**Background**
Spraying contractors treat small, steep and wet fields that a tractor can't enter. They want an electric multirotor spraying drone of the 16 litre class, supplied with drives and flight electronics, ready for their own batteries, tank and pump. They fly it daily in season, carry it between fields in a pickup, and pay for its repairs themselves.

**Goals**
- Payload 22 kg: 6 kg of batteries and 16 kg of tank, pump and liquid.
- Peak thrust at least twice the take-off weight, for gusts and quick stops.
- Hover at full load on 4.9 kW or less at 44.4 V.
- Empty mass 16 kg at most, so that two people lift it easily.
- Open, at most 2.8 m across the blades, to start from a 3 m mat.
- Packed for the road, standing on its own feet: at most 1.1 x 1.1 m, and 0.8 m high.
- One person makes it ready in five minutes without tools.
- A damaged rotor drive can be changed at the farm with hand tools, without disturbing the alignment of the others.

**Constraints**
- Outdoors, in rain and spray mist.
- Hard landings of 3 g at full load, on both sides at once.
- Batteries: two 12-cell packs in parallel, each up to 210 x 75 x 100 mm and 3 kg, with QS8 plugs.
- Tank and pump hang from six M5 bolts: two rows 292 mm apart, each of three bolts at 62 mm pitch.
- 300 machines a year.
- The maker is a small drone assembler that buys in mouldings and castings. It doesn't cut carbon fibre, and it assembles by hand with drill jigs.

The designer's answer:

**How many rotors, and how large**

I start from the weight. With an empty mass of about 14.2 kg and 22 kg of payload, the machine takes off at 36.2 kg, or 355 N. Twice that is 710 N.

Four rotors would need 178 N each, beyond a motor of the 15 kg thrust class. Eight rotors with the same disc area would span 2.65 m and fit, but they add two arms, two looms and two drives to maintain. Six motors of 147 N give 882 N, 2.5 times the weight.

The propeller is settled between power and space. At 30 inches (762 mm) I expect 2.4 N m at 2,550 rpm in hover: 640 W at each shaft, 3.85 kW in all, and about 4.8 kW from the battery at 80% efficiency. Induced power rises as the diameter falls, so 24 inches would take about 6 kW. With the same gap between discs, 36 inches would span 2.95 m. So I take 30 inches, with the rotors 863 mm from the centre. Neighbouring discs clear each other by 101 mm, and the span is 2.49 m.

Full thrust needs an estimated 5.9 N m at 3,950 rpm, and the motor's peak is 6. That is thin, so full thrust is for seconds only. The motor drives the propeller directly; at 100 rpm/V it has 4,440 rpm unloaded.

**Getting 2.5 m into a pickup**

The arms must fold. Folded sideways, each 485 mm outer arm would lie along a hexagon side of 378 mm and run into the next hinge. Folded up, they would stand over a metre high. Folded down, they hang round the landing gear, and thrust presses the open joint against its stop. With the pivots 378 mm from the centre and 570 mm above the floor, the motors clear the ground by about 36 mm at the 97 degree stop. The packed machine measures about 0.91 x 0.96 x 0.69 m.

Each propeller has two hinged blades that fold back along the arm, where a foam keeper holds their tips.

At full thrust the hinge carries 147 N x 0.485 m = 71 N m. A pad on the outer knuckle presses up into the socket's shell 65 mm from the pivot, with 1.1 kN if it takes everything; the knuckle's tail also butts on the inner tube. The pivot is a 6 mm shoulder screw in double shear, under about 950 N, or 17 MPa.

A latch would be quicker than a screwed sleeve, but its wear turns into play at the rotor. The sleeve draws up on a thread of 56 x 7 and takes up wear. Its lead angle is only 2.3 degrees, so it locks itself, and a 90 N wave spring keeps the thread loaded. Socket, knuckle and sleeve are PA6-GF30: at 1,800 of each a year, moulds pay, and threads and ribs come free. Pivot and rivet holes are drilled in jigs.

**Arms without carbon**

Carbon tube is ruled out. Aluminium tubes of 40 x 2 would weigh 2.9 kg for all arms; phenolic laminate weighs 1.45 kg. Aluminium would use up most of my margin to 16 kg, so I take laminate and accept its softness.

The worst plain section is at the outer root clamp of a side arm: 147 N x 0.757 m = 111 N m on 2,160 mm³, or 51 MPa. Rivet holes beside the hinge can triple the 29 to 36 MPa there. At a modulus of about 8 GPa the rotor rises some 60 mm at full thrust. This is the design's main weakness. Before release it needs a proof load, a fatigue test for daily flying, and control gains tuned to a flexible arm.

Two plates of the same laminate, 50 mm apart, hold each tube in two die-cast clamps. The narrow waist of the body leaves the side arms' clamps only 42 mm apart, centre to centre, so the outer one takes 147 x 765 / 42 + 147 = 2.8 kN, or 1.4 kN for each of its M4 bolts. Two 4 mm dowels at the inner clamp fix each arm's length and fold plane. Holes drilled in jigs carry that alignment out to the rotor.

**Pods, current and spray**

Each pod is two aluminium castings that clamp the tube and enclose the speed controller, with a foam gasket between them. Castings carry heat and hold the motor's foot flat. The blade pins stand on a milled 7075 yoke and are tied at the top by a bar, since each blade pulls an estimated 1,850 N at full thrust.

Hover draws about 110 A. Six drives at 62 A draw 372 A, so each battery plug sees 186 A; a QS8 bears 110 A continuously and 300 A for a minute. Four 6 AWG leads rise through a sealed gland to a distribution board with a fuse and a socket for each arm. One jacketed loom per arm runs inside the tubes and through the hinge, out of reach of branches. The compass sits about 190 mm from the board's middle, and the longer lead pairs are twisted to cancel their fields. The looms rise within 90 mm of it, so its error at full current is to be tested.

The white ASA shells are vacuum formed, as 300 a year doesn't justify injection tools of that size. Foam tape seals their lapped seam, rubber collars seal the arms, and two holes drain the floor.

**Standing on a field**

Sixteen litres over about 290 x 240 mm, the tank bolts' spacing by the tray's width, need 230 mm of depth. The tray at 377 mm leaves 361 mm under its rails, or 131 mm below the tank for pump and stubble. Whether that is enough is to be asked of the buyer.

Four splayed legs of 20 x 1.5 aluminium tube stand on foam-cushioned skids. At 3 g each leg takes 266 N. The skid lies 154 mm outside the tray rail's joint, which makes 41 N m, or about 140 MPa at the rivet hole there; 6061-T6 yields at about 276. The cushions are centred 161 mm along the skid from the legs, which bends the skid by up to 43 N m, or about 115 MPa. Each tray screw puts 162 N on its rail 120 mm from the joint: 19 N m, or about 100 MPa at the screw's hole. Nylon fittings join the tubes with bolts and rivets and no glue, so a bent leg can be replaced.

**Building and mending it**

Tray and landing gear come first, then the lower plate with its shell and saddles. The inner arms are laid on their dowels and capped. The outer arms arrive with their pods, their looms are drawn through, and they are pinned at the hinges. The upper plate, board, electronics and canopy follow.

To change an outer arm, one undoes four canopy screws, unplugs its loom and takes out the pivot screw. The plug passes through the 36 mm bore, under the bolt that crosses it, and a cord draws the new loom in. If it snags, first the distribution board comes off, which covers two screws, then the upper plate with 28 screws. These are separate from the clamp bolts, so the other arms stay put.

**Check against the brief**

- Payload 22 kg: the thrust carries it; the tray and arms need a proof load. Tank and pump count in the 16 kg, so a 16 litre tank can't be filled to the brim.
- Peak thrust: 2.5 times the weight on the motors' ratings; to be tested at that thin torque margin.
- Hover power: about 4.8 kW estimated; to be tested.
- Empty mass: 14.2 kg estimated; to be weighed with all cables.
- Batteries and tank: met. The packs' 210 mm fit between stops 224 mm apart, their 2 x 75 mm on the tray's 240, their 100 mm in the 173 under the gland, and the six bolt holes are as given. The battery leads pass so close behind the packs that the maker must tie them back, with a cable tie (still to be added to the model) through one of the tray's small holes there.
- Open span: met, 2.49 m of the 2.8 allowed.
- Packed size: met, about 0.91 x 0.96 x 0.69 m, within 1.1 x 1.1 x 0.8.
- Ready in five minutes without tools: nothing needs a tool; the time is to be tested.
- Drive change: the other arms stay clamped; drawing the loom is to be tested. A drive that has shorted also leaves a blown fuse, so the distribution board must then be changed too, with its battery leads: four screws, its plugs and the split gland free it.
- 3 g landing: legs, skids and rails hold by calculation; nylon fittings, lower plate and tray are to be tested.
- Rain and spray: to be tested.

Three hazards stay open. No main fuse lies before the drives, because a blown one would drop the machine. But a shorted loom could burn, so each arm has its own fuse on the distribution board, which cuts off only the drive that the short has stopped anyway. At 80 A it bears the 62 A of full thrust. It is soldered in, so a blown one is a job for the bench, and whether it breaks the packs' short-circuit current is to be tested. Nothing cuts off a short in the battery leads before the board; the buyer has yet to say whether his packs have their own fuses. Pulling the plugs is the hard stop, but they hang inside the ring of rotors, so the transmitter, which isn't in the model yet, needs a guarded switch, and the flight controller must be set to stop all six drives on it. The pilot throws it before anyone steps in. And an arm let fall brings about 6 J onto a buffer that gives 3.5 mm, peaking near 3.4 kN. Arms are lowered by hand, and the joint is inspected after a fall. As a crack may stay hidden, socket and knuckle must bear repeated falls and then full thrust in a test before release.

design.py (build123d, millimetres) builds the pieces and their assembly, and ends with product, the parts list, where each made piece names the folder of its shop programs. Its other words: bodies: what moves as one, the first standing still; joins: how the copies of a body hold; joints: a tree, each at 0 in the pose drawn; stops: copies that meet at the end of a range; cables: drawn only; order: each copy with the way it comes from, and how far; show: about six seconds of the product at work; carries: the load of its use; yearly: how many are made in a year; spec: the ratings, loads, sizes and flows of such a product; drives: what moves each axis; tools: tool points with their payload; balances: it walks, flies, swims or balances. Part 1 of 3:

FILE: design.py
"""Six-rotor crop sprayer of the 16 litre class, arms folded, before battery and tank are fitted. The nose is at +x."""
import functools
import math

from build123d import *


# Axes
ARM_Z = 600
ARM_ANGLES = (30, 90, 150, 210, 270, 330)
RED_ARMS, SIDE_ARMS = (0, 5), (1, 4)
HINGE_R, HINGE_DROP = 378, 30  # pivot: from the centre, and under the tube's axis
ROTOR_X = 485  # pivot to rotor
FOLD_STOP = 97
FOLDS = (96, 95, 93, 95, 97, 91)
TUBE_D, CARBON_WALL = 40, 2
DRAFT = math.tan(math.radians(0.6))
M3_CLEAR, M4_CLEAR, M5_CLEAR, PILOT = 3.4, 4.5, 5.5, 2.3
RIVET_HOLE, SMALL_RIVET_HOLE, RIVET_SINK, SINK_DEPTH = 4.1, 3.3, 6.8, 0.4
DOWEL_D, DOWEL_L, PEG_HOLE, M4_SINK = 4, 10, 4.1, 9.2

# Shells: rim x, y; shoulder x, y, z; eave x, y; how far the lower shell draws in. From the nose round to the tail
SHELL_WALL, SHELL_DEPTH, SHELL_ROUND, SHELL_SKIRT, SHELL_HOLE_D = 2, 30, 5, 8, 3.5
LAP, LAP_INSET, LAP_DRAFT, TAPE = 3, 4.2, 0.03, (3, 5)  # each shell runs so far past the seam, the lower one inside, with foam tape between them
CROWN, ROOF_DROP, ROOF_REACH = (70, 0, 88), 21, (80, 215, 90)  # the roof has dropped so much ahead, astern and abeam
SPOKES = (
    (213, 0, 209, 0, 19, 142, 0, 26), (207, 30, 203, 28, 18, 139, 17, 24), (189, 54, 184, 51, 23, 132, 34, 16),
    (167, 69, 160, 65, 35, 121, 48, 7), (149, 87, 142, 82, 39, 109, 59, 4), (133, 110, 127, 104, 34, 95, 68, 4),
    (112, 130, 109, 126, 19, 80, 74, 3), (95, 135, 94, 131, 18, 67, 76, 3), (78, 133, 77, 128, 27, 54, 77, 3),
    (52, 124, 50, 116, 47, 34, 77, 3), (0, 122, 0, 113, 51, -2, 77, 3), (-46, 125, -46, 116, 48, -38, 78, 3),
    (-72, 134, -72, 126, 41, -62, 81, 3), (-90, 142, -89, 134, 36, -80, 83, 3), (-106, 143, -104, 135, 35, -94, 82, 3),
    (-122, 139, -119, 131, 36, -106, 77, 3), (-145, 121, -140, 115, 40, -121, 68, 4), (-164, 96, -158, 91, 44, -134, 56, 6),
    (-188, 75, -181, 71, 42, -146, 43, 9), (-208, 46, -202, 43, 42, -156, 26, 12), (-216, 0, -209, 0, 44, -161, 0, 14),
)
LOBES = (7, 14)  # the spokes that carry the canopy's screws
POCKET_W, POCKET_Z, POCKET_IN = 15, -17, 11  # screw recess: width, ceiling, the screw's distance from the rim
BLOCK_H, BLOCK_W, BLOCK_FACE, BLOCK_LEAN, BLOCK_PARTING = 10, 10, 8.9, 13, LAP + 0.6
POCKET_T = 2.2  # the hot sheet meets the recesses' ceilings first, and stays thicker there
BLOCK_FOOT, BLOCK_CORE_Z = POCKET_Z + POCKET_T, -5
NOTCH_D, COLLAR_D, COLLAR_T, COLLAR_NECK = 46, 54, 3, 15
COLLAR_R = (175, 123, 192, 192, 123, 175)
FLOOR_WINDOW = ((132, 22), (143, 47), (111, 103))  # one quarter; round it the floor is bedded on the lower plate in sealant
DRAINS = ((174, 0), (-182, 0))
AERIAL_Z, AERIAL_D, AERIAL_L, TAIL_X, AERIAL_END = -7, 5.4, 38, -216, -238
WHIP_AT, WHIP_D = (77, -115), 2.2  # the second aerial hangs from the floor

# Centre frame
PLATE_T, PLATE_GAP = 3, 50
UPPER_CORNERS, LOWER_CORNERS = ((163, 18), (112, 107)), ((168, 30), (120, 110))
CLAMP_R, SIDE_CLAMP_R, CORNER_CLAMP_R = 56, 98, 140
CLAMP_BOLT_Y, CLAMP_SPLIT, CLAMP_W, CLAMP_POST_D, CLAMP_WAIST = 25, 1, 16, 10, 13
CLAMP_EAR, DECK_SCREW_Y, DECK_BOSS_D, DECK_THREAD, DECK_HOLE = 11, 16, 8.6, 8.2, 9.3
DOWEL_BOSS_D = 8  # at each arm's inner clamp two dowels pin plates, clamp and tube together
DOWEL_SEAT_D = DOWEL_D - 0.02  # P7, a press fit for the m6 dowel of ISO 2338
EAR_CORE, TAP_CORE = (2.8, M4_CLEAR / 2), (1.62, 1.2)  # radii of the cast holes, at their wide and narrow ends
POSTS = [(sx * 153, sy * 12) for sx in (1, -1) for sy in (1, -1)]
TUBE_START_R = 47
GROMMET_D, GROMMET_BORE, GROMMET_FLANGE = 40, 32, 45
GLAND_D, GLAND_HEAD, GLAND_THREAD, GLAND_NUT, GLAND_PITCH, MAIN_LEAD_D = 40, (50, 19), 14, (50, 7), 11, 8.5  # 6 AWG
BOARD_X, BOARD_T, BOARD_LIFT, BOARD_HOLE_D = -105, 2.6, 10, 3.2  # the board stands on the upper plate, where a hand reaches its sockets
BOARD_CORNERS, BOARD_POSTS = ((35, 74), (-17, 74), (-35, 45)), ((11, 48), (-29, 22))  # one half
MAIN_PAD, MAIN_SLOT = 8, (5.5, 16.5)  # each pole's two battery leads share a slot
ARM_SOCKET_X, ARM_SOCKET_PITCH, ARM_SOCKET_L, ARM_POLES, ARM_PLUG = 21, 24, 24.6, 10.9, (18, 21, 10)  # XT90
OUTLET_X, OUTLET_Y = -4, 64  # XT30, for the power module and for the pump that is fitted later
ARM_FUSE, ARM_FUSE_X, ARM_FUSES = (12, 8, 5), 9.5, (58, 37, 15, -15, -37, -58)  # size, x, and y arm by arm; clear of the board's screws and slots
FULL_VOLTS, PEAK_AMPS = 50.4, 62  # of one drive
PAD_T, CONTROLLER, POWER_MODULE, RECEIVER = 3, (40, 56, 16), (46, 34, 14), (40, 24, 11)
CONTROLLER_X, CONTROLLER_SOCKETS, POWER_AT, RECEIVER_AT = 84, [8.6 * (i - 2.5) for i in range(6)], (52, 76), (52, -76)
GNSS_D, GNSS_H, GNSS_LIFT, GNSS_EAR_R, GNSS_EAR_T = 54, 14, 35, 38, 3  # the compass stands under the crown, away from the drives' currents
LOWER_Z, UPPER_Z = ARM_Z - PLATE_GAP / 2 - PLATE_T, ARM_Z + PLATE_GAP / 2
DECK_Z = UPPER_Z + PLATE_T
BOARD_Z = DECK_Z + BOARD_LIFT

# Folding joint, along the arm from the pivot
RING_X, SOCKET_X, TUBE_END_X, SHELL_END_X, SHELL_EDGE_Z = -48, -32, -16, 68, -7
RING_D, SOCKET_D, SEAT_D = 54, 52, 46
RING_HOLES_X, SOCKET_RIVET_X, KNUCKLE_RIVET_X = -40, -25, 58
THREAD_D, PITCH, THREAD_X, THREAD_TURNS, THREAD_ROOT, THREAD_CREST, THREAD_PLAY = 56, 7, 28, 3, 3.2, 1.2, 0.2
PIVOT_D, BOSS_R, EAR_Y, EAR_T, EAR_OUT, EAR_BACK, EAR_LOW = 6, 6.5, 12.06, 3, 21, -24, -41
EAR_FRONT, EAR_RELIEF = 6, 2.5  # each ear reaches to the front of its boss; there its top has fallen away, clear of the swinging knuckle
HANGERS, HANGER_LEAN = ((-3.2, 0, 5), (2.6, EAR_FRONT + 1, 0)), 13  # the ears' upright ribs, from the pivot: back, front, foot
PIVOT_CORE_D, PIVOT_BUSH_D, PIVOT_BUSH_L, PIVOT_FLANGE = 5.6, 8, 10, (12, 1)
TONGUE_Y, TONGUE_END, EYE_R = 11, 19.5, 8
HEEL_DROP, HEEL_REACH, HEEL_TIP = 4, 20, 3.5  # as the heel lies when folded: under the pivot, and behind it
HEEL_FILLET, HEEL_WEB = 1.5, 3.6
BUFFER, BUFFER_X = (12, 20, 8), -15.2  # takes the 6 J of an arm that is let fall in 3.5 mm
KNUCKLE_D, TAIL_D, TAIL_BORE, TAIL_TAPER_END, KNUCKLE_END, OUTER_START = 45.5, 40, 35.6, 4, 70, 0
TAIL_MOUTH = ((-16, -4), (-2.5, -20))  # below this line the tail is cut away, so that it never closes on the loom
KNUCKLE_BORE, KNUCKLE_CORE_D = TUBE_D + 0.1, 38.3  # as bored, and as moulded at its bottom
RIBS_X, RIBS_TOP, SEAT_PAD_X = range(22, 47, 6), -13, (63, 67)
TAIL_START = TUBE_END_X  # the straight arm's tail butts on the inner tube, and shares the thrust's moment with the socket's shell
SLEEVE_D, SLEEVE_BORE, SLEEVE_NECK_D, SLEEVE_NECK_BORE = 61, 52.6, 47, 41
SLEEVE_SHOULDER, SLEEVE_L, LUG_T, LUG_R, LUG_H = 48, 76, 3, 3.6, 8
LOCK_SPRING, LOCK_SPRING_FREE, LOCK_SPRING_GAP = (48, 54, 2), 3.6, 7  # squeezed between the sleeve's shoulder and the socket's end, it keeps the thread loaded when thrust lifts the arm
LOCK_SPRING_SEAT = SLEEVE_SHOULDER - 0.2
SLEEVE_SCREWS = [(x, s * y) for x, y in ((8, 34.5), (42, 34.5), (67, 27.5)) for s in (1, -1)]
LOCKED_X, GROOVE_D = KNUCKLE_END - SLEEVE_SHOULDER, THREAD_D + 2 * THREAD_PLAY
UNSCREWED = tuple(8 * 360 + a for a in (350, 270, 220, 315, 225, 325))  # degrees from tight
MARKER_X, MARKER_T = 184, 0.3
LOOM_D, LOOM_Z, GRIP_T, GRIP_SLIT = 10, -9, 5, 0.4  # a twisted 12 AWG pair and a CAN pair in one polyurethane jacket
GRIP_X = TUBE_END_X - GRIP_T - 0.5
KEEPER_T, KEEPER_HOLLOW_R, KEEPER_HOLLOW = 20, 600, 3.5  # its outer edge is a shallow arc
KEEPER_RIM = ((15, -22), (43, -22), (61, 32), (58, 57), (60, 90))  # one half
KEEPER_STAR = ((5, 28), (6, 42), (21, 37), (13, 25), (17, 21), (28, 28), (33, 10), (16, 11))
KEEPER_SLOT = ((7, 56), (44, 54), (41, 74), (7, 74))

# Motor pod, from the rotor's axis
POD_R, POD_WALL, POD_DEPTH, POD_TOP = 44.5, 3, 32, 8
POD_STEP, POD_STEP_Z = 0.8, -27.5  # the cup's floor stands back from its wall, like a cover
POD_SPLIT, GASKET_T, NOSE_PAD_D = 1.6, 2.5, 9  # once the ears grip the tube, the nose screw draws down on a cast pad, which limits the gasket's squeeze
POD_GATE, CLAMP_GATE = (8, 2.6), (4, 1.6)  # flats at which the castings are gated
POD_MOUTH, POD_STOP, POD_CLAMP_D = -100, -50, 46
POD_PEG_X, POD_PEG_Z, POD_PEG_BOSS_D = -68, 25.5, 9  # a screw in each half reaches through the tube's wall
POD_EARS = [(x, s * 26.5) for x in (-90, -61) for s in (1, -1)]
POD_EAR_R, POD_EAR_LOW, POD_EAR_HIGH, POD_NOSE_SCREW = 4.8, 7, 10, (38, 0)
MOTOR_PCD, PHASE_HOLE, PHASE_HOLE_D, PHASE_LEAD_D, PHASE_PITCH_R, SEAL_T = 35, (0, 27), 16, 4, 3.6, 3  # 12 AWG
PHASE_PLUG_AT, PHASE_PLUG_D, PHASE_PLUG_L, PHASE_SOCKET_L = (-16, -13, -11), 15, 16, 11
POD_GRIP_X = POD_STOP - GRIP_T - 0.5
MOTOR_D, MOTOR_H, MOTOR_FOOT, STATOR_D, STACK, STACK_Z, SLOTS = 88.6, 34, 4, 81, 20, 6.5, 36
SHAFT_D, BEARING_D, BEARING_W, BEARING_Z, STUB_D = 12, 24, 6, (3, 22), 8  # bearing 6901
ESC, ESC_X, LAMP, LAMP_X, LAMP_HOLE_D = (52, 44, 10), -2, (18, 48, 9), -27, 4
HUB_Z, LAMP_HOLE = POD_TOP + MOTOR_H, (LAMP_X - 6, 0)
HUB_PCD, YOKE_T, YOKE_W, PIN_D, PIN_H, BAR_T, BAR_W = 26, 4, 40, 10, 11, 4, 20
BLADE_Y, BLADE_L, BLADE_TOE, BLADE_RISE = 38, 343, 2, 18
BLADE_PITCH, BLADE_CAMBER = 279, 0.04  # 30 x 11 inch, hollow underneath: 6.2 kg at 2,550 rpm and 2.4 N m, 15 kg at 3,950 rpm and 5.9 N m
ROOT_R, ROOT_T, ROOT_BOSS_T, NECK_W, WASHER_T, WAVE_H = 12, 5.5, 8.4, 23.6, 2, 0.8  # 1,850 N at full thrust put 19 MPa on the eye
BLADE_CHORDS = (NECK_W, NECK_W, 39, 51, 55, 54, 53, 51, 48, 45, 41, 38, 34, 30, 26, 19)  # at even steps from pivot to tip
RIB_W, RIB_L, RIB_H, PIN_CHAMFER = 4, 38, 8.5, 0.4
RIB_Y = BLADE_Y - NECK_W / 2 / math.cos(math.radians(BLADE_TOE)) - (RIB_L - RIB_W) / 2 * math.tan(math.radians(BLADE_TOE)) - RIB_W / 2 - 0.05

# Landing gear and tray
GEAR_D, RAIL_D, TEE_WALL, TEE_RUN, TEE_BRANCH, TEE_STOP = 20, 16, 3, 28, 46, 13
ALLOY_WALL, RAIL_WALL = 1.5, 3  # the rails bear their cross bolts without crushing
LEG_X, SPLAY, SKID_Y, SKID_L = 68, 24, 325, 688
CUSHION_D, CUSHION_WALL, CUSHION_L, CUSHION_X = 44, 12.5, 190, 134
CAP_D, CAP_L, CAP_END = 28, 24, 4
SKID_Z = CUSHION_D / 2
LEG_TOP = (LOWER_Z - SKID_Z) / math.cos(math.radians(SPLAY))  # along the leg from the skid to the plate
FOOT, FOOT_T, LEG_GAP, LEG_SOCKET_L = (54, 36), 4, 10, 50
FOOT_SCREW_X, FOOT_SCREW_Y = 20, (14, -2)  # set outward, so that a key reaches their heads beside the arms
TRAY, TRAY_T, TRAY_Z, TRAY_SCREW_Y = (310, 240), 3, 377, 51
SLOT_W, SLOT_PITCH, SLOT_X, END_SLOT_X = 16, 34, (80, 126), (50, 103)
TANK_HOLES = [(s * 146, y) for s in (1, -1) for y in (-62, 0, 62)]
TIE_HOLES = [(s * 134, row * SLOT_PITCH / 2) for s in (1, -1) for row in (-3, -1, 1, 3)]
STOP_X, STOP, STOP_FOOT_T, STOP_SCREW = 121, (18, 174, 14), 3, (-6, 102)
RAIL_Z = TRAY_Z - RAIL_D / 2
RAIL_AT = (RAIL_Z - SKID_Z) / math.cos(math.radians(SPLAY))  # along the leg from the skid
RAIL_Y = SKID_Y - RAIL_AT * math.sin(math.radians(SPLAY))
RAIL_STOP, TEE_FIXING, TOP_BOLT = 19, 33, 36
LEG_SEAT_D, LEG_CORE_D, CROSS_HOLE = GEAR_D + 0.1, GEAR_D - 1, 4.3  # a leg's seats as reamed and as moulded, and its cross bolts' holes
PLUG, PLUG_PITCH, PLUG_COVER = (26, 13, 36), 12, 14  # QS8
PLUGS = (((-119, -98, 424), (-3, -15, -32)), ((-128, -84, 412), (-30, -10, -16)))  # where each hangs, and the way it points

MIN = (Align.CENTER, Align.CENTER, Align.MIN)
MAX = (Align.CENTER, Align.CENTER, Align.MAX)
UP, DOWN = (0, 0, 1), (0, 0, -1)


def polar(r, angle):
    return r * math.cos(math.radians(angle)), r * math.sin(math.radians(angle))


def both_sides(half):
    """An outline from its half at positive x."""
    return [*half, *((-x, y) for x, y in reversed(half))]


def four_sides(quarter):
    return both_sides([*((x, -y) for x, y in reversed(quarter)), *quarter])


def anticlockwise(corners):
    area = sum(a[0] * b[1] - a[1] * b[0] for a, b in zip(corners, [*corners[1:], corners[0]]))
    return list(corners)[::1 if area > 0 else -1]


def turned(points, axis=Axis.Z):
    """A solid of revolution from (radius, station) points."""
    corners = [(r, 0, s) if axis == Axis.Z else (s, 0, r) for r, s in points]
    return Solid.revolve(Face(Wire.make_polygon(corners)), 360, axis)


def rod(start, way, d, length):
    return Solid.make_cylinder(d / 2, length, Plane(start, z_dir=way))


def drill(holes):
    """Cuts jig-drilled holes: (place, way, diameter, depth)."""
    add([rod(Vector(at) - Vector(way), way, d, depth + 2) for at, way, d, depth in holes], mode=Mode.SUBTRACT)


def tapered(corners, plane, height, angle=1.0):
    """A drafted pad on a polygon."""
    with BuildPart(mode=Mode.PRIVATE) as pad:
        with BuildSketch(plane) as outline:
            Polygon(*anticlockwise(corners), align=None)
        extrude(outline.sketch, amount=height, taper=angle)
    return pad.part


def gate_flat(y, z, gate):
    """A flat on a casting's round edge, standing on the parting at z."""
    w, height = gate[0] / 2 + 0.1, math.copysign(gate[1] + 0.1, z)
    return tapered([(-w, y - 1.6), (w, y - 1.6), (w, y + 0.02), (-w, y + 0.02)], Plane.XY.offset(z), height, 0.8)


def round_the_arm(x, angle, r):
    """A point on a tube along x, and the way into the tube there; angle 90 is the top."""
    y, z = polar(1, angle)
    return (x, r * y, r * z), (0, -y, -z)


# ---------------------------------------------------------------- shells

def eased(corners, steps=4):
    """Points on the smooth curve that a polygon guides, from the middle of its first side to just short of the middle of its last."""
    spans = [((a + b) / 2, b, (b + c) / 2) for a, b, c in zip(corners, corners[1:], corners[2:])]
    return [a * (1 - i / steps) ** 2 + b * (2 * i / steps * (1 - i / steps)) + c * (i / steps) ** 2 for a, b, c in spans for i in range(steps)]


def rim_inward(k):
    if k in (0, len(SPOKES) - 1):
        return Vector(1 if k else -1, 0, 0)
    return Vector(SPOKES[k - 1][1] - SPOKES[k + 1][1], SPOKES[k + 1][0] - SPOKES[k - 1][0], 0).normalized()


def on_roof(eave, share):
    """The point of the domed roof that lies this share of the way from the crown to a point of the eave."""
    x, y = (eave[0] - CROWN[0]) * share, eave[1] * share
    along, across, fullness = abs(x) / ROOF_REACH[x < 0], y / ROOF_REACH[2], 2.4 if x < 0 else 2
    return Vector(CROWN[0] + x, y, CROWN[2] - ROOF_DROP * (along ** fullness + across ** fullness) ** (1.7 / fullness))


def canopy_profile(k):
    """One spoke of the canopy: wall, rounded shoulder, roof and crown."""
    row = SPOKES[k]
    rim, shoulder, eave = Vector(*row[:2], 0), Vector(row[2:5]), on_roof(row[5:7], 1)
    at = lambda z: rim + (shoulder - rim) * (z / shoulder.Z)
    slope = shoulder + (eave - shoulder).normalized() * 15
    side = eased([at(-2 * SHELL_SKIRT - shoulder.Z * 0.2), at(shoulder.Z * 0.2), at(shoulder.Z - 10), shoulder, slope, eave, on_roof(row[5:7], 0.7)])
    return side + [on_roof(row[5:7], share) for share in (0.85, 0.8, 0.74, 0.67, 0.6, 0.52, 0.44, 0.36, 0.28, 0.2, 0.14, 0.08)]


def tub_profile(k):
    """One spoke of the lower shell: the upright lap, wall, rounded edge and floor."""
    rim, inward, knee = Vector(*SPOKES[k][:2], 0), rim_inward(k), -2 * LAP - 1
    lap = lambda z: rim + inward * (LAP_INSET - z * LAP_DRAFT) + Vector(0, 0, z)
    edge = rim + inward * max(SPOKES[k][7], LAP_INSET + SHELL_DEPTH * LAP_DRAFT) + Vector(0, 0, -SHELL_DEPTH)
    at = lambda z: lap(knee) + (edge - lap(knee)) * ((knee - z) / (knee + SHELL_DEPTH))
    return eased([lap(2 * SHELL_SKIRT - 1), lap(1), lap(knee), at(SHELL_ROUND * 1.5 - SHELL_DEPTH), edge, edge + inward * SHELL_ROUND * 1.7], 5)


@functools.cache
def shell_body(upper, inside=False):
    """The outer body of canopy or lower shell, or the room inside it; both run on past the seam."""
    half = [(canopy_profile if upper else tub_profile)(k) for k in range(len(SPOKES))]
    grid = half + [[Vector(p.X, -p.Y, p.Z) for p in spoke] for spoke in half[-2:0:-1]]
    up, last = (1 if upper else -1), len(grid[0]) - 1
    steps = [0]
    for a, b in zip(grid, grid[1:] + grid[:1]):
        steps.append(steps[-1] + (a[0] - b[0]).length)
    ring = lambda j: Edge.make_spline([s[j] for s in grid], periodic=True, parameters=steps)
    if inside:
        rings = [ring(j) for j in range(last + 1)]

        def moved(k, j):
            across = rings[j].tangent_at(grid[k][j])
            normal = across.cross(grid[k][min(j + 1, last)] - grid[k][max(j - 1, 0)]).normalized()
            return grid[k][j] - normal * SHELL_WALL * up
        grid = [[moved(k, j) for j in range(last + 1)] for k in range(len(grid))]
    level = sum(spoke[last].Z for spoke in grid) / len(grid) if upper else SHELL_WALL * inside - SHELL_DEPTH
    for spoke in grid:
        spoke[0] += (spoke[0] - spoke[1]) * ((spoke[0].Z + up * SHELL_SKIRT) / (spoke[1].Z - spoke[0].Z))
        spoke[last] = Vector(spoke[last].X, spoke[last].Y, level)
    return Solid.make_loft([Wire([ring(j)]) for j in range(last + 1)])


def lobe_places():
    """A frame at each of the canopy's screws, on the seam, with x pointing out."""
    out = []
    for k in LOBES:
        at, way = Vector(*SPOKES[k][:2], 0) + rim_inward(k) * POCKET_IN, -rim_inward(k)
        out += [Plane((at.X, s * at.Y, 0), x_dir=(way.X, s * way.Y, 0), z_dir=(0, 0, 1)).location for s in (1, -1)]
    return out


NOTCH_HOLES = [((*polar(r + 8, a), 0), (*polar(-1, a), 0), NOTCH_D, 30) for r, a in zip(COLLAR_R, ARM_ANGLES)]

SHELL_HOLES = [*(((x, y, -SHELL_DEPTH), UP, SHELL_HOLE_D, 4) for x, y in POSTS), *(((p.position.X, p.position.Y, POCKET_Z), UP, SHELL_HOLE_D, 4) for p in lobe_places()),
               *(((x, y, -SHELL_DEPTH), UP, WHIP_D + 0.8, 4) for x, y in (WHIP_AT, *DRAINS)), ((TAIL_X, 0, AERIAL_Z), (1, 0, 0), AERIAL_D + 0.1, 14)]


def arm_notches():
    return [rod(*hole) for hole in NOTCH_HOLES]


def screw_pocket(grow):
    """The recess of a canopy screw; its mouth flares, as the sheet draws round the tool."""
    y = POCKET_W / 2
    with BuildPart(mode=Mode.PRIVATE) as pocket:
        with BuildSketch(Plane.XY.offset(POCKET_Z + grow)) as ceiling:
            Polygon((-6, -y), (2.5, -y), (16.5, -y - 14), (16.5, y + 14), (2.5, y), (-6, y), align=None)
            fillet(ceiling.vertices().group_by(Axis.X)[0], 4)
            if grow:
                offset(amount=0.68 * grow, kind=Kind.INTERSECTION)
        extrude(ceiling.sketch, amount=-16 - grow, taper=-14)
        fillet(pocket.faces().sort_by(Axis.Z)[-1].edges(), 0.8 + grow)
    return pocket.part


def tub_body(inside=False):
    return shell_body(False, inside).cut(*[place * screw_pocket(POCKET_T * inside) for place in lobe_places()])


def floor_window():
    with BuildSketch(mode=Mode.PRIVATE) as window:
        Polygon(*four_sides(FLOOR_WINDOW), align=None)
        fillet(window.vertices(), 8)
    return window.sketch


def make_canopy():
    with BuildPart() as canopy:
        add(shell_body(True))
        split(bisect_by=Plane.XY.offset(-LAP))
        add(shell_body(True, True), mode=Mode.SUBTRACT)
        add(arm_notches(), mode=Mode.SUBTRACT)
    return canopy.part


def make_lower_shell():
    body, room, window = tub_body(), tub_body(True), floor_window()
    with BuildPart() as shell:
        add(body)
        split(bisect_by=Plane.XY.offset(LAP), keep=Keep.BOTTOM)
        add(room, mode=Mode.SUBTRACT)
        add(arm_notches(), mode=Mode.SUBTRACT)
        extrude(Pos(0, 0, -SHELL_DEPTH - 1) * window, amount=5, dir=(0, 0, 1), mode=Mode.SUBTRACT)
        drill(SHELL_HOLES)
    return shell.part


def rim_outline(inset):
    """What lies inside the seam by so much."""
    half = [Vector(*row[:2], 0) + rim_inward(k) * inset for k, row in enumerate(SPOKES)]
    return Face(Wire([Edge.make_spline(half + [Vector(p.X, -p.Y, 0) for p in half[-2:0:-1]], periodic=True)]))


def seam_tape(k):
    """Foam tape on the lower shell's lap, from the collar of arm k to that of the next. The canopy's wall closes on it like a cone."""
    thick, wide = TAPE
    with BuildPart() as tape:
        with BuildSketch(Plane.XY.offset(-wide / 2)):
            add(rim_outline(LAP_INSET - thick))
            add(rim_outline(LAP_INSET), mode=Mode.SUBTRACT)
            Polygon((0, 0), polar(400, ARM_ANGLES[k]), polar(400, ARM_ANGLES[k] + 60), align=None, mode=Mode.INTERSECT)
        extrude(amount=wide)
        add(arm_notches(), mode=Mode.SUBTRACT)
    return tape.part


def make_nose_tape():
    return seam_tape(5)


def make_front_tape():
    return seam_tape(0)


def make_rear_tape():
    return seam_tape(1)


def make_tail_tape():
    return seam_tape(2)


def block_bore():
    """The screw's pilot hole, and the wider core above it."""
    return turned([(0, BLOCK_FOOT), (PILOT / 2 + 0.3, BLOCK_FOOT), (PILOT / 2, BLOCK_FOOT + 0.4), (PILOT / 2, BLOCK_CORE_Z), (1.6, BLOCK_CORE_Z), (1.85, BLOCK_H), (0, BLOCK_H)])


def make_canopy_block():
    """Glued inside the canopy's wall; the screw from the lower shell's recess bites in its boss."""
    def section(z):
        front, draft = BLOCK_FACE - z * math.tan(math.radians(BLOCK_LEAN)), 0.02 * z
        back, y, web = BLOCK_FACE - 3.3 + draft, BLOCK_W / 2 - draft, 1.1 - draft
        with BuildSketch(Plane.XY.offset(z), mode=Mode.PRIVATE) as pad:
            with BuildLine():
                Polyline((front - 0.4, y), (back, y), (back, web), (2.4, web), (2.4, -web), (back, -web), (back, -y), (front - 0.4, -y))
                ThreePointArc((front - 0.4, -y), (front, 0), (front - 0.4, y))
            make_face()
        return pad.sketch

    sections = [section(BLOCK_PARTING), section(BLOCK_H)]
    with BuildPart() as block:
        add(turned([(0, BLOCK_FOOT), (3.2, BLOCK_FOOT), (3.5, BLOCK_PARTING), (3.35, BLOCK_H), (0, BLOCK_H)]))
        loft(sections, ruled=True)
        add(block_bore(), mode=Mode.SUBTRACT)
    return block.part


def make_arm_collar():
    bore, neck, rim = TUBE_D / 2 - 0.4, NOTCH_D / 2 + 0.2, COLLAR_D / 2
    with BuildPart() as collar:
        add(turned([(bore, -COLLAR_NECK), (neck - 0.8, -COLLAR_NECK), (neck, 1.5 - COLLAR_NECK), (neck, 0), (rim, 0), (rim, COLLAR_T), (bore, COLLAR_T)]))
        fillet(collar.edges().filter_by(GeomType.CIRCLE).group_by(Axis.Z)[-1].sort_by(SortBy.RADIUS)[-1], 2)
    return collar.part


# ---------------------------------------------------------------- centre frame

CLAMPS = [(a, r) for k, a in enumerate(ARM_ANGLES) for r in (CLAMP_R, SIDE_CLAMP_R if k in SIDE_ARMS else CORNER_CLAMP_R)]
CLAMP_BOLTS, DECK_SCREWS = ([tuple(Vector(r, s * y).rotate(Axis.Z, a))[:2] for a, r in CLAMPS for s in (1, -1)] for y in (CLAMP_BOLT_Y, DECK_SCREW_Y))
BOARD_OUTLINE = [*BOARD_CORNERS, *((x, -y) for x, y in reversed(BOARD_CORNERS))]
BOARD_HOLES = [(x, s * y) for x, y in BOARD_POSTS for s in (1, -1)]
BOARD_SPACERS = [(BOARD_X + x, y) for x, y in BOARD_HOLES]
ARM_SOCKETS = [ARM_SOCKET_PITCH * row for row in (2.5, 1.5, 0.5, -0.5, -1.5, -2.5)]  # y, arm by arm
GNSS_EARS = [polar(GNSS_EAR_R, a) for a in (0, 120, 240)]
GNSS_SPACERS = [(CONTROLLER_X + x, y) for x, y in GNSS_EARS]
DOWELS = [polar(CLAMP_R, a) for a in ARM_ANGLES]
LEG_TOP_Y = SKID_Y - LEG_TOP * math.sin(math.radians(SPLAY))
FOOT_HOLES = [(sx * FOOT_SCREW_X, y) for sx in (1, -1) for y in FOOT_SCREW_Y]
LEG_BOLTS = [(sx * LEG_X + x, sy * (LEG_TOP_Y + y)) for sy in (-1, 1) for sx in (1, -1) for x, y in FOOT_HOLES]


def centre_plate(corners, holes):
    with BuildPart() as plate:
        with BuildSketch() as outline:
            Polygon(*four_sides(corners), align=None)
            fillet(outline.vertices(), 8)
            for d, places in [(M3_CLEAR, POSTS), (PEG_HOLE, DOWELS), *holes]:
                with Locations(*places):
                    Circle(d / 2, mode=Mode.SUBTRACT)
        extrude(amount=PLATE_T)
    return plate.part


def make_lower_plate():
    return centre_plate(LOWER_CORNERS, [(M4_CLEAR, CLAMP_BOLTS + LEG_BOLTS), (GLAND_D + 0.2, [(BOARD_X, 0)])])


def make_upper_plate():
    return centre_plate(UPPER_CORNERS, [(M4_CLEAR, DECK_SCREWS), (M3_CLEAR, BOARD_SPACERS + GNSS_SPACERS), (GROMMET_D, [(0, 0), (BOARD_X, 0)])])


CLAMP_POSTS, DECK_BOSSES = ([(0, s * y) for s in (1, -1)] for y in (CLAMP_BOLT_Y, DECK_SCREW_Y))
CLAMP_LOW, CLAMP_HIGH = CLAMP_SPLIT / 2, PLATE_GAP / 2


def clamp_half(posts):
    """Half of an arm's root clamp. Each pair of posts is (y, height, diameter at the top, profile of its cast hole)."""
    seat = TUBE_D / 2
    with BuildPart() as clamp:
        add(turned([(0, -CLAMP_W / 2), (seat - 1, -CLAMP_W / 2), (seat + 3, 0.7 - CLAMP_W / 2), (seat + 3, CLAMP_W / 2 - 0.7), (seat - 1, CLAMP_W / 2), (0, CLAMP_W / 2)], Axis.X))
        split(bisect_by=Plane.XY.offset(CLAMP_LOW))
        add(gate_flat(CLAMP_BOLT_Y + CLAMP_POST_D / 2, CLAMP_LOW, CLAMP_GATE))
        add(turned([(0, seat - 1), (DOWEL_BOSS_D / 2 + 0.3, seat - 1), (DOWEL_BOSS_D / 2, CLAMP_HIGH), (0, CLAMP_HIGH)]))
        for y, high, top, _ in posts:
            add(tapered([(-2.4, -y), (2.4, -y), (2.4, y), (-2.4, y)], Plane.XY.offset(CLAMP_LOW), high - CLAMP_LOW, 1.5))
            with Locations((0, y), (0, -y)):
                add(turned([(0, CLAMP_LOW), (CLAMP_POST_D / 2, CLAMP_LOW), (top / 2, high), (0, high)]))
        for y, _, _, hole in posts:
            with Locations((0, y), (0, -y)):
                add(turned([(0, hole[0][1]), *hole, (0, hole[-1][1])]), mode=Mode.SUBTRACT)
        add(rod((-CLAMP_W, 0, 0), (1, 0, 0), TUBE_D, 2 * CLAMP_W), mode=Mode.SUBTRACT)
    return clamp.part


def cap_casting():
    """Its ears clamp the tube, and its bosses take the upper plate, which comes off without freeing an arm."""
    return clamp_half([(CLAMP_BOLT_Y, CLAMP_EAR, CLAMP_POST_D - 0.6, [(EAR_CORE[0], CLAMP_LOW), (EAR_CORE[1], CLAMP_EAR)]),
                       (DECK_SCREW_Y, CLAMP_HIGH, DECK_BOSS_D, [(TAP_CORE[1], CLAMP_HIGH - 7), (TAP_CORE[0], CLAMP_HIGH)])])


def saddle_casting():
    return clamp_half([(CLAMP_BOLT_Y, CLAMP_HIGH, CLAMP_POST_D - 1.2, [(TAP_CORE[0], CLAMP_LOW), (TAP_CORE[1], CLAMP_WAIST), (TAP_CORE[0], CLAMP_HIGH)])])


def make_clamp_cap():
    casting = cap_casting()
    with BuildPart() as cap:
        add(casting)
        with Locations(*[(x, y, CLAMP_HIGH) for x, y in DECK_BOSSES]):
            add(turned([(0, 0), (2, 0), (2, -DECK_THREAD), (1.65, -DECK_THREAD), (1.65, -DECK_HOLE), (0, -DECK_HOLE - 1)]), mode=Mode.SUBTRACT)  # M4
        Cylinder(DOWEL_SEAT_D / 2, CLAMP_HIGH, align=MIN, mode=Mode.SUBTRACT)
    return cap.part


def make_clamp_saddle():
    casting = saddle_casting()
    with BuildPart() as saddle:
        add(casting)
        with Locations(*CLAMP_POSTS):
            Cylinder(2, PLATE_GAP, align=MIN, mode=Mode.SUBTRACT)  # M4
        Cylinder(DOWEL_SEAT_D / 2, CLAMP_HIGH, align=MIN, mode=Mode.SUBTRACT)
    return saddle.part


def make_distribution_board():
    with BuildPart() as board:
        with BuildSketch():
            Polygon(*BOARD_OUTLINE, align=None)
            with Locations(*BOARD_HOLES):
                Circle(BOARD_HOLE_D / 2, mode=Mode.SUBTRACT)
            with GridLocations(2 * MAIN_PAD, 0, 2, 1):
                SlotOverall(MAIN_SLOT[1], MAIN_SLOT[0], rotation=90, mode=Mode.SUBTRACT)
            with Locations(*[(ARM_SOCKET_X, y) for y in ARM_SOCKETS]), GridLocations(0, ARM_POLES, 1, 2):
                Circle(1.9, mode=Mode.SUBTRACT)  # XT90
            with Locations((OUTLET_X, OUTLET_Y), (OUTLET_X, -OUTLET_Y)), GridLocations(5, 0, 2, 1):
                Circle(0.95, mode=Mode.SUBTRACT)  # XT30
        extrude(amount=BOARD_T)
    return board.part


def make_damping_pad():
    with BuildPart() as pad:
        with BuildSketch():
            RectangleRounded(CONTROLLER[0] - 4, CONTROLLER[1] - 4, 4)
        extrude(amount=PAD_T)
    return pad.part


def electronics_case(size, sockets):
    """A bought unit's case, with a row of keyed sockets fore and aft."""
    with BuildPart() as case:
        with BuildSketch():
            RectangleRounded(size[0], size[1], 3)
        extrude(amount=size[2])
        chamfer(case.edges().group_by(Axis.Z)[-1], 1)
        with Locations(*[(s * size[0] / 2, y, size[2] / 2) for y in sockets for s in (1, -1)]):
            Box(4, 6.5, 4.5, mode=Mode.SUBTRACT)
    return case.part


def make_flight_controller():
    return electronics_case(CONTROLLER, CONTROLLER_SOCKETS)


def make_power_module():
    return electronics_case(POWER_MODULE, (0,))


def make_radio_receiver():
    return electronics_case(RECEIVER, (0,))


def make_satellite_receiver():
    with BuildPart() as puck:
        Cylinder(GNSS_D / 2, GNSS_H, align=MIN)
        fillet(puck.edges().group_by(Axis.Z)[-1], 5)
        with BuildSketch():  # three ears, which also set the compass's heading
            with PolarLocations(GNSS_EAR_R - 10, len(GNSS_EARS)):
                SlotCenterToCenter(20, 9)
            with Locations(*GNSS_EARS):
                Circle(BOARD_HOLE_D / 2, mode=Mode.SUBTRACT)
        extrude(amount=GNSS_EAR_T)
    return puck.part


def make_stub_aerial():
    with BuildPart() as aerial:
        Cylinder(AERIAL_D / 2, AERIAL_L, align=MIN)
        fillet(aerial.edges().group_by(Axis.Z)[0], 2)
        with Locations((0, 0, AERIAL_L)):
            Cylinder(4, 6, align=MAX)
    return aerial.part


def make_battery_plug():
    """Two 8 mm poles, with a lead cover; the chamfered side is minus, and the leads enter at z = 0."""
    w, t, length = PLUG
    with BuildPart() as plug:
        with BuildSketch() as section:
            Rectangle(w, t)
            chamfer(section.vertices().group_by(Axis.X)[0], 3)
        extrude(amount=length)
        with BuildSketch(Plane.XY.offset(length)) as mouth:
            Rectangle(w - 2.2, t - 2.2)
            chamfer(mouth.vertices().group_by(Axis.X)[0], 2.4)
        extrude(amount=-11, mode=Mode.SUBTRACT)
        with Locations(*[(s * PLUG_PITCH / 2, 0, length - 11) for s in (1, -1)]):
            Cylinder(4, 9.5, align=MIN)
        with GridLocations(PLUG_PITCH, 0, 2, 1):
            Cylinder(MAIN_LEAD_D / 2, PLUG_COVER, align=MIN, mode=Mode.SUBTRACT)
        with Locations(*[(0, s * t / 2, z) for s in (1, -1) for z in (12, 15, 18)]):
            Box(12, 1, 1.4, mode=Mode.SUBTRACT)
    return plug.part


def make_arm_fuse():
    """Soldered flat on the board by its two metal ends, in the plus line of an arm's socket."""
    length, w, h = ARM_FUSE
    with BuildPart() as fuse:
        Box(length - 1, w - 0.6, h - 0.3, align=MIN)
        with GridLocations(length - 3, 0, 2, 1):
            Box(3, w, h, align=MIN)
    return fuse.part


def make_arm_plug():
    """What stands out of the board's socket, from x = 0, of an XT90 plug with its lead cover."""
    length, w, t = ARM_PLUG
    with BuildPart() as plug:
        with BuildSketch(Plane.YZ) as section:
            Rectangle(w, t)
            chamfer(section.vertices().group_by(Axis.X)[-1], 3)
        extrude(amount=length)
        with Locations(*[(x, 0, s * t / 2) for s in (1, -1) for x in (4, 7, 10)]):
            Box(1.4, 12, 1, mode=Mode.SUBTRACT)
    return plug.part


# ---------------------------------------------------------------- arms

INNER_L = HINGE_R + TUBE_END_X - TUBE_START_R
OUTER_END = ROTOR_X + POD_STOP
RIVET_ANGLES = (0, 90, 180)
SOCKET_RIVETS = [round_the_arm(SOCKET_RIVET_X, a, SOCKET_D / 2) for a in RIVET_ANGLES]
RING_RIVET = round_the_arm(RING_HOLES_X, 90, RING_D / 2)
RING_BOLT = round_the_arm(RING_HOLES_X, 0, RING_D / 2)
KNUCKLE_R = KNUCKLE_D / 2 + (KNUCKLE_RIVET_X - TAIL_TAPER_END) * DRAFT
KNUCKLE_RIVETS = [round_the_arm(KNUCKLE_RIVET_X, a, KNUCKLE_R) for a in (*RIVET_ANGLES, 270)]
INNER_TUBE_HOLES = [*((*place, RIVET_HOLE, 12) for place in (*SOCKET_RIVETS, RING_RIVET)), (*RING_BOLT, M4_CLEAR, RING_D)]
KNUCKLE_HOLES = [(*place, SMALL_RIVET_HOLE, 10) for place in KNUCKLE_RIVETS]
PIVOT_HOLE = ((0, EAR_OUT, -HINGE_DROP), (0, -1, 0), PIVOT_D + 0.1, 2 * EAR_OUT)
EYE_HOLE = ((0, TONGUE_Y, -HINGE_DROP), (0, -1, 0), PIVOT_BUSH_D, 2 * TONGUE_Y)
# One jig drills each tube, so that these holes set the rotor upright
ROOT_HOLE = (*round_the_arm(CLAMP_R - HINGE_R, 90, TUBE_D / 2), PEG_HOLE, TUBE_D)
POD_HOLE = (*round_the_arm(ROTOR_X + POD_PEG_X, 90, TUBE_D / 2), PEG_HOLE, TUBE_D)


def tube(d, wall, start, end, holes=()):
    with BuildPart() as part:
        with BuildSketch(Plane.YZ.offset(start)):
            Circle(d / 2)
            Circle(d / 2 - wall, mode=Mode.SUBTRACT)
        extrude(amount=end - start)
        if holes:
            drill(holes)
    return part.part


def make_inner_tube():
    return tube(TUBE_D, CARBON_WALL, TUBE_END_X - INNER_L, TUBE_END_X, [*INNER_TUBE_HOLES, ROOT_HOLE])


def make_outer_tube():
    return tube(TUBE_D, CARBON_WALL, OUTER_START, OUTER_END, [*KNUCKLE_HOLES, POD_HOLE])


def make_nose_marker():
    """Red film wrapped round the two front arms."""
    return tube(TUBE_D + 2 * MARKER_T, MARKER_T, MARKER_X, ROTOR_X + POD_MOUTH - 1)


def make_lead_grip():
    """Shuts a tube against spray and holds the loom clear of its edge. It is slit to go round the loom; the tube presses the slit shut."""
    with BuildPart() as grip:
        with BuildSketch():
            Circle(TUBE_D / 2 - CARBON_WALL + 0.4)
            with Locations((0, LOOM_Z)):
                Circle(LOOM_D / 2 - 0.15, mode=Mode.SUBTRACT)
                Rectangle(GRIP_SLIT, TUBE_D, align=(Align.CENTER, Align.MAX), mode=Mode.SUBTRACT)
        extrude(amount=GRIP_T)
    return grip.part


def socket_radius(x):
    """Of the socket's drafted bore."""
    return SEAT_D / 2 + 0.05 - x * DRAFT


BUSH_BORE, BUSH_PLAY, BUSH_CHAMFER = TUBE_D + 0.1, 0.05, 0.8


def make_socket_bush():
    """A tapered liner that fills the whole length between socket and tube."""
    bore, c = BUSH_BORE / 2, BUSH_CHAMFER
    with BuildPart() as bush:
        add(turned([(bore + c, RING_X), *((socket_radius(x) - BUSH_PLAY, x) for x in (RING_X, TUBE_END_X)), (bore, TUBE_END_X), (bore, RING_X + c)], Axis.X))
        drill(INNER_TUBE_HOLES)
    return bush.part


def thread_arc(x, start, span, play):
    """A stretch of the lock thread, from the angle start; it passes the top of the arm at x."""
    root, crest = SOCKET_D / 2, THREAD_D / 2 + play
    flare = (THREAD_ROOT - THREAD_CREST) / (THREAD_D - SOCKET_D)
    wide, narrow = THREAD_ROOT / 2 + play + 0.5 * flare, THREAD_CREST / 2 + play - play * flare
    path = Edge.make_helix(PITCH, PITCH * span / 360, root)
    section = Face(Wire.make_polygon([(root - 0.5, 0, -wide), (crest, 0, -narrow), (crest, 0, narrow), (root - 0.5, 0, wide)]))
    along = Plane((x + PITCH * (start - 90) / 360, 0, 0), x_dir=(0, *polar(1, start)), z_dir=(1, 0, 0))
    return along * Solid.sweep(section, Wire([path]), is_frenet=True)


def pivot_boss(r, reach):
    """Round the pivot, drafted from the parting to both sides."""
    end = r - 0.014 * reach
    return turned([(0, -reach), (end, -reach), (r, 0), (end, reach), (0, reach)]).moved(Location((0, 0, -HINGE_DROP), (90, 0, 0)))


def pivot_core(d):
    """A pivot hole as it is moulded, before it is drilled in line."""
    r, end = d / 2, EAR_OUT + 0.5
    return turned([(0, -end), (r, -end), (r - 0.3, 0), (r, end), (0, end)]).moved(Location((0, 0, -HINGE_DROP), (90, 0, 0)))


def socket_bore():
    """The seat of the bush, and the room of the knuckle's tail."""
    lead_in = socket_radius(RING_X + 0.5)
    return turned([(0, RING_X - 1), (lead_in + 1.5, RING_X - 1), (lead_in, RING_X + 0.5), (socket_radius(0.1), 0), (0, 0)], Axis.X)


def socket_channel():
    """The room that the knuckle swings into: round above, and open below from the ears' front on."""
    r, end, low = SEAT_D / 2 + 0.15, SHELL_END_X + 1, EAR_LOW - 6
    front, wide = r + EAR_FRONT * DRAFT, r + end * DRAFT

    def trough(x, half, depth):
        return Wire([Edge.make_ellipse(half, depth, Plane.YZ.offset(x), 180, 360), Edge.make_line((x, half, 0), (x, -half, 0))])

    roof = Solid.revolve(Face(Wire.make_polygon([(0, 0, 0), (0, r, 0), (end, wide, 0), (end, 0, 0)])), 180, Axis.X)
    relief = Solid.make_loft([trough(0, r, r), trough(EAR_FRONT, front, r + EAR_RELIEF)], True)
    return roof.fuse(relief, Solid.extrude(Face(Wire.make_polygon([(EAR_FRONT, front, 0), (end, wide, 0), (end, -wide, 0), (EAR_FRONT, -front, 0)])), (0, 0, low)))


BUFFER_TOP = -HINGE_DROP - HEEL_DROP + BUFFER[2]


def ear_gap():
    """Between the ears: the buffer's flat seat behind, the room of the tongue's eye before it, and a lead-in at the front."""
    back, eye, seat, low = EAR_BACK + 2.5, -EYE_R - 0.6, BUFFER[1] / 2, EAR_LOW - 2

    def section(x, roof, flare=0):
        half, rise = EAR_Y + x * DRAFT * 0.9 + flare, (x - back) * DRAFT * 0.9
        corners = both_sides([(half, low), (half, roof + rise), *([(seat, BUFFER_TOP + rise)] if roof < -20 else [])])
        return Wire.make_polygon([(x, y, z) for y, z in corners])

    rear = Solid.make_loft([section(x, -23) for x in (back, eye)], True)
    front = Solid.make_loft([section(eye, -16), section(BOSS_R - 2, -16), section(BOSS_R + 1, -16, 1)], True)
    return rear.fuse(front)

def hanger(back, front, foot):
    """A pair of ribs that carry the pivot's bosses; their edges lean outward and run out into the shell."""
    low = foot - HINGE_DROP
    pads = both_faces(((back, low), (front, low), (front, SHELL_EDGE_Z), (back, SHELL_EDGE_Z)), 0, SOCKET_D / 2, 0.8)
    with BuildPart(mode=Mode.PRIVATE) as ribs:
        add(pads)
        for s in (1, -1):
            split(bisect_by=Plane((0, s * (EAR_OUT - 0.3), BOSS_R - HINGE_DROP), z_dir=(0, *polar(1, 90 + s * (90 - HANGER_LEAN)))))
    return ribs.part


@functools.cache
def socket_moulding():
    ribs = [thread_arc(THREAD_X + n * PITCH, -25, 230, 0) for n in range(THREAD_TURNS)]
    top, rib = -12, 2.3
    plate = [(EAR_BACK, top), (EAR_BACK, EAR_LOW), (-3.5, EAR_LOW), (1, -HINGE_DROP - 4), (EAR_FRONT + 1, -HINGE_DROP), (EAR_FRONT + 1, top)]
    webs = ([(EAR_BACK, top), (EAR_BACK, EAR_LOW), (-3.5, EAR_LOW), (-0.6, -HINGE_DROP - 6.5), (-2.6, -HINGE_DROP - 5.2), (-4.6, EAR_LOW + rib), (EAR_BACK + rib, EAR_LOW + rib), (EAR_BACK + rib, top)],
            [(-5, -HINGE_DROP + 0.6), (-4.2, -HINGE_DROP + 2.8), (EAR_BACK + 5, top), (EAR_BACK + 2.4, top)])
    ears = [hanger(*place) for place in HANGERS]
    for s in (1, -1):
        face = Plane((0, 0, 0), x_dir=(s, 0, 0), z_dir=(0, -s, 0))
        ears += [tapered([(s * x, z) for x, z in outline], face, width, 0.8) for outline, width in ((plate, EAR_Y + EAR_T), *((web, EAR_OUT - 2) for web in webs))]
    with BuildPart() as socket:
        add(turned([(0, RING_X), (RING_D / 2 - 0.6, RING_X), (RING_D / 2, RING_X + 0.6), (RING_D / 2, SOCKET_X - 1), (SOCKET_D / 2, SOCKET_X),
                    (SOCKET_D / 2, SHELL_END_X - 0.6), (SOCKET_D / 2 - 0.6, SHELL_END_X), (0, SHELL_END_X)], Axis.X))
        add(ribs)
        add(ears)
        add(socket_channel(), mode=Mode.SUBTRACT)
        with BuildSketch(Plane.XZ):
            Polygon((EAR_FRONT, -11), (EAR_FRONT, EAR_LOW), (SHELL_END_X + 1, EAR_LOW), (SHELL_END_X + 1, SHELL_EDGE_Z), (EAR_FRONT + 4, SHELL_EDGE_Z), align=None)
        extrude(amount=SLEEVE_D, both=True, mode=Mode.SUBTRACT)
        add(pivot_boss(BOSS_R, EAR_OUT))
        add([socket_bore(), ear_gap(), pivot_core(PIVOT_CORE_D)], mode=Mode.SUBTRACT)
    return socket.part


def make_hinge_socket():
    moulding = socket_moulding()
    with BuildPart() as socket:
        add(moulding)
        drill([*INNER_TUBE_HOLES, PIVOT_HOLE])
    return socket.part


def make_fold_buffer():
    with BuildPart() as buffer:
        Box(*BUFFER, align=MAX)
    return buffer.part


def knuckle_core():
    """The bore as it is moulded, with draft and with stock for boring. The tail's narrower bore covers the tube's sawn edge."""
    seat, tail, mouth = KNUCKLE_CORE_D / 2, TAIL_BORE / 2, KNUCKLE_END - 0.8
    wide = seat + (mouth - OUTER_START) * DRAFT
    return turned([(0, TAIL_START), (tail, TAIL_START), (tail + 0.2, OUTER_START), (seat, OUTER_START), (wide, mouth), (wide + 0.8, KNUCKLE_END), (0, KNUCKLE_END)], Axis.X)


def on_heel(x, lift=0):
    """The point of the knuckle's heel that lies so far behind the pivot when the arm is folded to its stop."""
    p = Vector(-x, 0, lift - HEEL_DROP).rotate(Axis.Y, -FOLD_STOP)
    return p.X, p.Z - HINGE_DROP


HEEL_ROOT, HEEL_END = on_heel(HEEL_DROP), on_heel(HEEL_REACH)


def both_faces(corners, start, height, angle):
    """Two drafted pads on an outline in x and z, from each side of the parting outward."""
    return [tapered([(s * x, z) for x, z in corners], Plane((0, 0, 0), x_dir=(s, 0, 0), z_dir=(0, -s, 0)).offset(start), height, angle) for s in (1, -1)]


def heel_fillet():
    """Fills the corner in which the heel's face leaves the eye."""
    reach, wide = math.sqrt((EYE_R - 0.1 + HEEL_FILLET) ** 2 - (HEEL_DROP - HEEL_FILLET) ** 2), HEEL_FILLET + TONGUE_Y * DRAFT
    x, z = on_heel(reach, HEEL_FILLET - 0.05)
    with BuildPart(mode=Mode.PRIVATE) as corner:
        add(both_faces(((0, -HINGE_DROP), (x, z), on_heel(reach, -1), on_heel(0, -1)), 0, TONGUE_Y, 0.6))
        add(turned([(0, -TONGUE_Y), (wide, -TONGUE_Y), (HEEL_FILLET, 0), (wide, TONGUE_Y), (0, TONGUE_Y)]).moved(Location((x, 0, z), (90, 0, 0))), mode=Mode.SUBTRACT)
    return corner.part


@functools.cache
def knuckle_moulding():
    r, crest, top = KNUCKLE_D / 2, SOCKET_D / 2, -18
    with BuildPart(mode=Mode.PRIVATE) as ribs:  # the sleeve bears on them
        add([turned([(r - 1, x - 1.5), (crest, x - 0.7), (crest, x + 0.7), (r - 1, x + 1.5)], Axis.X) for x in RIBS_X])
        split(bisect_by=Plane.XY.offset(RIBS_TOP), keep=Keep.BOTTOM)
    with BuildPart() as knuckle:
        add(both_faces(((0, -HINGE_DROP), HEEL_ROOT, HEEL_END, (HEEL_END[0] + HEEL_TIP, HEEL_END[1]), (TONGUE_END, -HINGE_DROP - 3), (TONGUE_END, top), (0, top)), 0, TONGUE_Y, 0.6))
        add([pivot_boss(EYE_R, TONGUE_Y), heel_fillet()])
        add(both_faces(((3.4, top + 1), (3.4, -23.4), (6.2, -26), (7.5, -30), (8.2, -35), (9.2, -44), (TONGUE_END - 3, -30), (TONGUE_END - 3, top + 1)), HEEL_WEB / 2, TONGUE_Y, -1), mode=Mode.SUBTRACT)
        add(turned([(0, TAIL_START), (TAIL_D / 2, TAIL_START), (r, TAIL_TAPER_END), (r + (KNUCKLE_END - TAIL_TAPER_END) * DRAFT, KNUCKLE_END), (0, KNUCKLE_END)], Axis.X))
        add([ribs.part, *both_faces(((TONGUE_END - 1, 1 - r), (TONGUE_END - 1, 0.2 - crest), (RIBS_X[-1], 0.2 - crest), (RIBS_X[-1], 1 - r)), 0, 1.2, 1)])
        seat_top = SEAT_D / 2 + 0.1 + SEAT_PAD_X[0] * DRAFT  # this pad bears on the socket's roof, and the flanks run free
        add(rod((SEAT_PAD_X[0], 0, seat_top - 20), (1, 0, 0), 40, SEAT_PAD_X[1] - SEAT_PAD_X[0]))
        add([knuckle_core(), pivot_core(PIVOT_BUSH_D - 0.5)], mode=Mode.SUBTRACT)
        (x0, z0), (x1, z1) = TAIL_MOUTH
        add(both_faces(((x0 - 1, z0 + 1.2), (x0 - 1, z1 - 1.9), (x1, z1 - 1.9), (x1, z1)), 0, r, -0.6), mode=Mode.SUBTRACT)
    return knuckle.part


def make_hinge_knuckle():
    moulding = knuckle_moulding()
    with BuildPart() as knuckle:
        add(moulding)
        add(rod((OUTER_START, 0, 0), (1, 0, 0), KNUCKLE_BORE, KNUCKLE_END), mode=Mode.SUBTRACT)
        drill([*KNUCKLE_HOLES, EYE_HOLE])
        sink = turned([(0, -1), (RIVET_SINK / 2, -1), (RIVET_SINK / 2, SINK_DEPTH), (0, SINK_DEPTH + 0.3 * RIVET_SINK)])  # a drill's point
        add([Plane(at, z_dir=way) * sink for at, way in KNUCKLE_RIVETS], mode=Mode.SUBTRACT)
    return knuckle.part


def sleeve_core():
    """What the mould's core fills: the bore out to the bottom of the thread, and on past both ends."""
    r, throat = GROOVE_D / 2 + 0.2, SLEEVE_NECK_BORE / 2
    return turned([(0, -20), (r, -20), (r, SLEEVE_SHOULDER + 1), (throat + 1, SLEEVE_SHOULDER + 1), (throat + 1, SLEEVE_L - 2), (throat, SLEEVE_L - 1), (throat, SLEEVE_L + 20), (0, SLEEVE_L + 20)], Axis.X)


@functools.cache
def sleeve_half(side):
    """Half of the lock sleeve, its mouth at x = 0: side 1 takes the screws' heads, side -1 their threads."""
    bore, outside, neck, throat = SLEEVE_BORE / 2, SLEEVE_D / 2, SLEEVE_NECK_D / 2, SLEEVE_NECK_BORE / 2
    face = Plane((0, 0, 0), x_dir=(1, 0, 0), z_dir=(0, 0, side))
    first, nest, nest_x = THREAD_X - LOCKED_X, LOCK_SPRING[1] / 2 + 0.05, LOCK_SPRING_SEAT - LOCK_SPRING_FREE
    grooves = [thread_arc(first + n * PITCH, -8 if side > 0 else 172, 196, THREAD_PLAY) for n in range(-1, THREAD_TURNS + (side > 0))]
    (x0, y0), (x1, _), (x2, y2) = SLEEVE_SCREWS[::2]
    flange = [(x0 - 5.5, 24), (x0 - 4.5, y0 + LUG_R + 0.4), (x1 + 4.5, y0 + LUG_R + 0.4), (x1 + 13, 27), (x2 - 4.5, y2 + LUG_R + 0.4), (x2 + 4.5, y2 + LUG_R + 0.4), (x2 + 7, 20)]
    with BuildPart() as half:
        add(turned([(0, 0), (GROOVE_D / 2 + 0.2, 0), (outside, 0.3), (outside, SLEEVE_SHOULDER + 2), (neck, SLEEVE_SHOULDER + 6), (neck, SLEEVE_L - 0.25), (throat, SLEEVE_L), (0, SLEEVE_L)], Axis.X))
        split(bisect_by=face)
        add(tapered([*flange, *((x, -y) for x, y in reversed(flange))], face, LUG_T))
        if side < 0:
            for x, y in SLEEVE_SCREWS:
                with BuildSketch(Plane.XY) as lug:
                    with Locations((x, y)):
                        Circle(LUG_R - 0.3)
                    with Locations((x, y - math.copysign(5, y))):
                        Rectangle(2.4, 8)
                extrude(lug.sketch, amount=-LUG_H, taper=1)
        add(turned([(0, -1), (bore, -1), (bore, nest_x - 0.1), (nest, nest_x), (nest, LOCK_SPRING_SEAT), (throat, SLEEVE_SHOULDER + 0.2), (throat, SLEEVE_L + 1), (0, SLEEVE_L + 1)], Axis.X), mode=Mode.SUBTRACT)
        add(grooves, mode=Mode.SUBTRACT)
        with Locations(*SLEEVE_SCREWS):
            Cylinder((M3_CLEAR - 0.2 if side > 0 else PILOT) / 2, 2 * LUG_H, mode=Mode.SUBTRACT)
    return half.part


def make_sleeve_cap():
    return sleeve_half(1)


def make_sleeve_base():
    return sleeve_half(-1)


def make_lock_spring():
    """It is open like a circlip, and snaps into a groove of the sleeve."""
    bore, outside, high = LOCK_SPRING
    with BuildPart() as spring:
        Cylinder(outside / 2, high, align=MAX)
        Cylinder(bore / 2, high, align=MAX, mode=Mode.SUBTRACT)
        Box(LOCK_SPRING_GAP, outside, high, align=(Align.CENTER, Align.MAX, Align.MAX), mode=Mode.SUBTRACT)
    return spring.part


def make_blade_keeper():
    with BuildPart() as keeper:
        with BuildSketch() as outline:
            Polygon(*both_sides([(KEEPER_RIM[0][0] - 1, -10), *KEEPER_RIM]), align=None)
            with Locations((0, KEEPER_RIM[-1][1] - KEEPER_HOLLOW + KEEPER_HOLLOW_R)):
                Circle(KEEPER_HOLLOW_R, mode=Mode.SUBTRACT)
            fillet([v for v in outline.vertices() if abs(v.X) > TUBE_D], 8)
            Circle(TUBE_D / 2 - 0.5, mode=Mode.SUBTRACT)
            Polygon(*both_sides(KEEPER_STAR[::-1]), align=None, mode=Mode.SUBTRACT)
            for s in (1, -1):
                with BuildSketch(mode=Mode.SUBTRACT) as slot:
                    Polygon(*[(s * x, y) for x, y in KEEPER_SLOT][::s], align=None)
                    fillet(slot.vertices(), 2.5)
        extrude(amount=KEEPER_T)
    return keeper.part


# ---------------------------------------------------------------- motor pods

MOTOR_SCREWS = [polar(MOTOR_PCD / 2, a) for a in (45, 135, 225, 315)]
HUB_SCREWS = [polar(HUB_PCD / 2, a) for a in (45, 135, 225, 315)]
POD_SCREWS = [*POD_EARS, POD_NOSE_SCREW]
PHASE_LEADS = [polar(PHASE_PITCH_R, a) for a in (30, 150, 270)]
POD_FLOOR = -POD_DEPTH + 2.4
POD_SCREW_Z = -POD_EAR_LOW
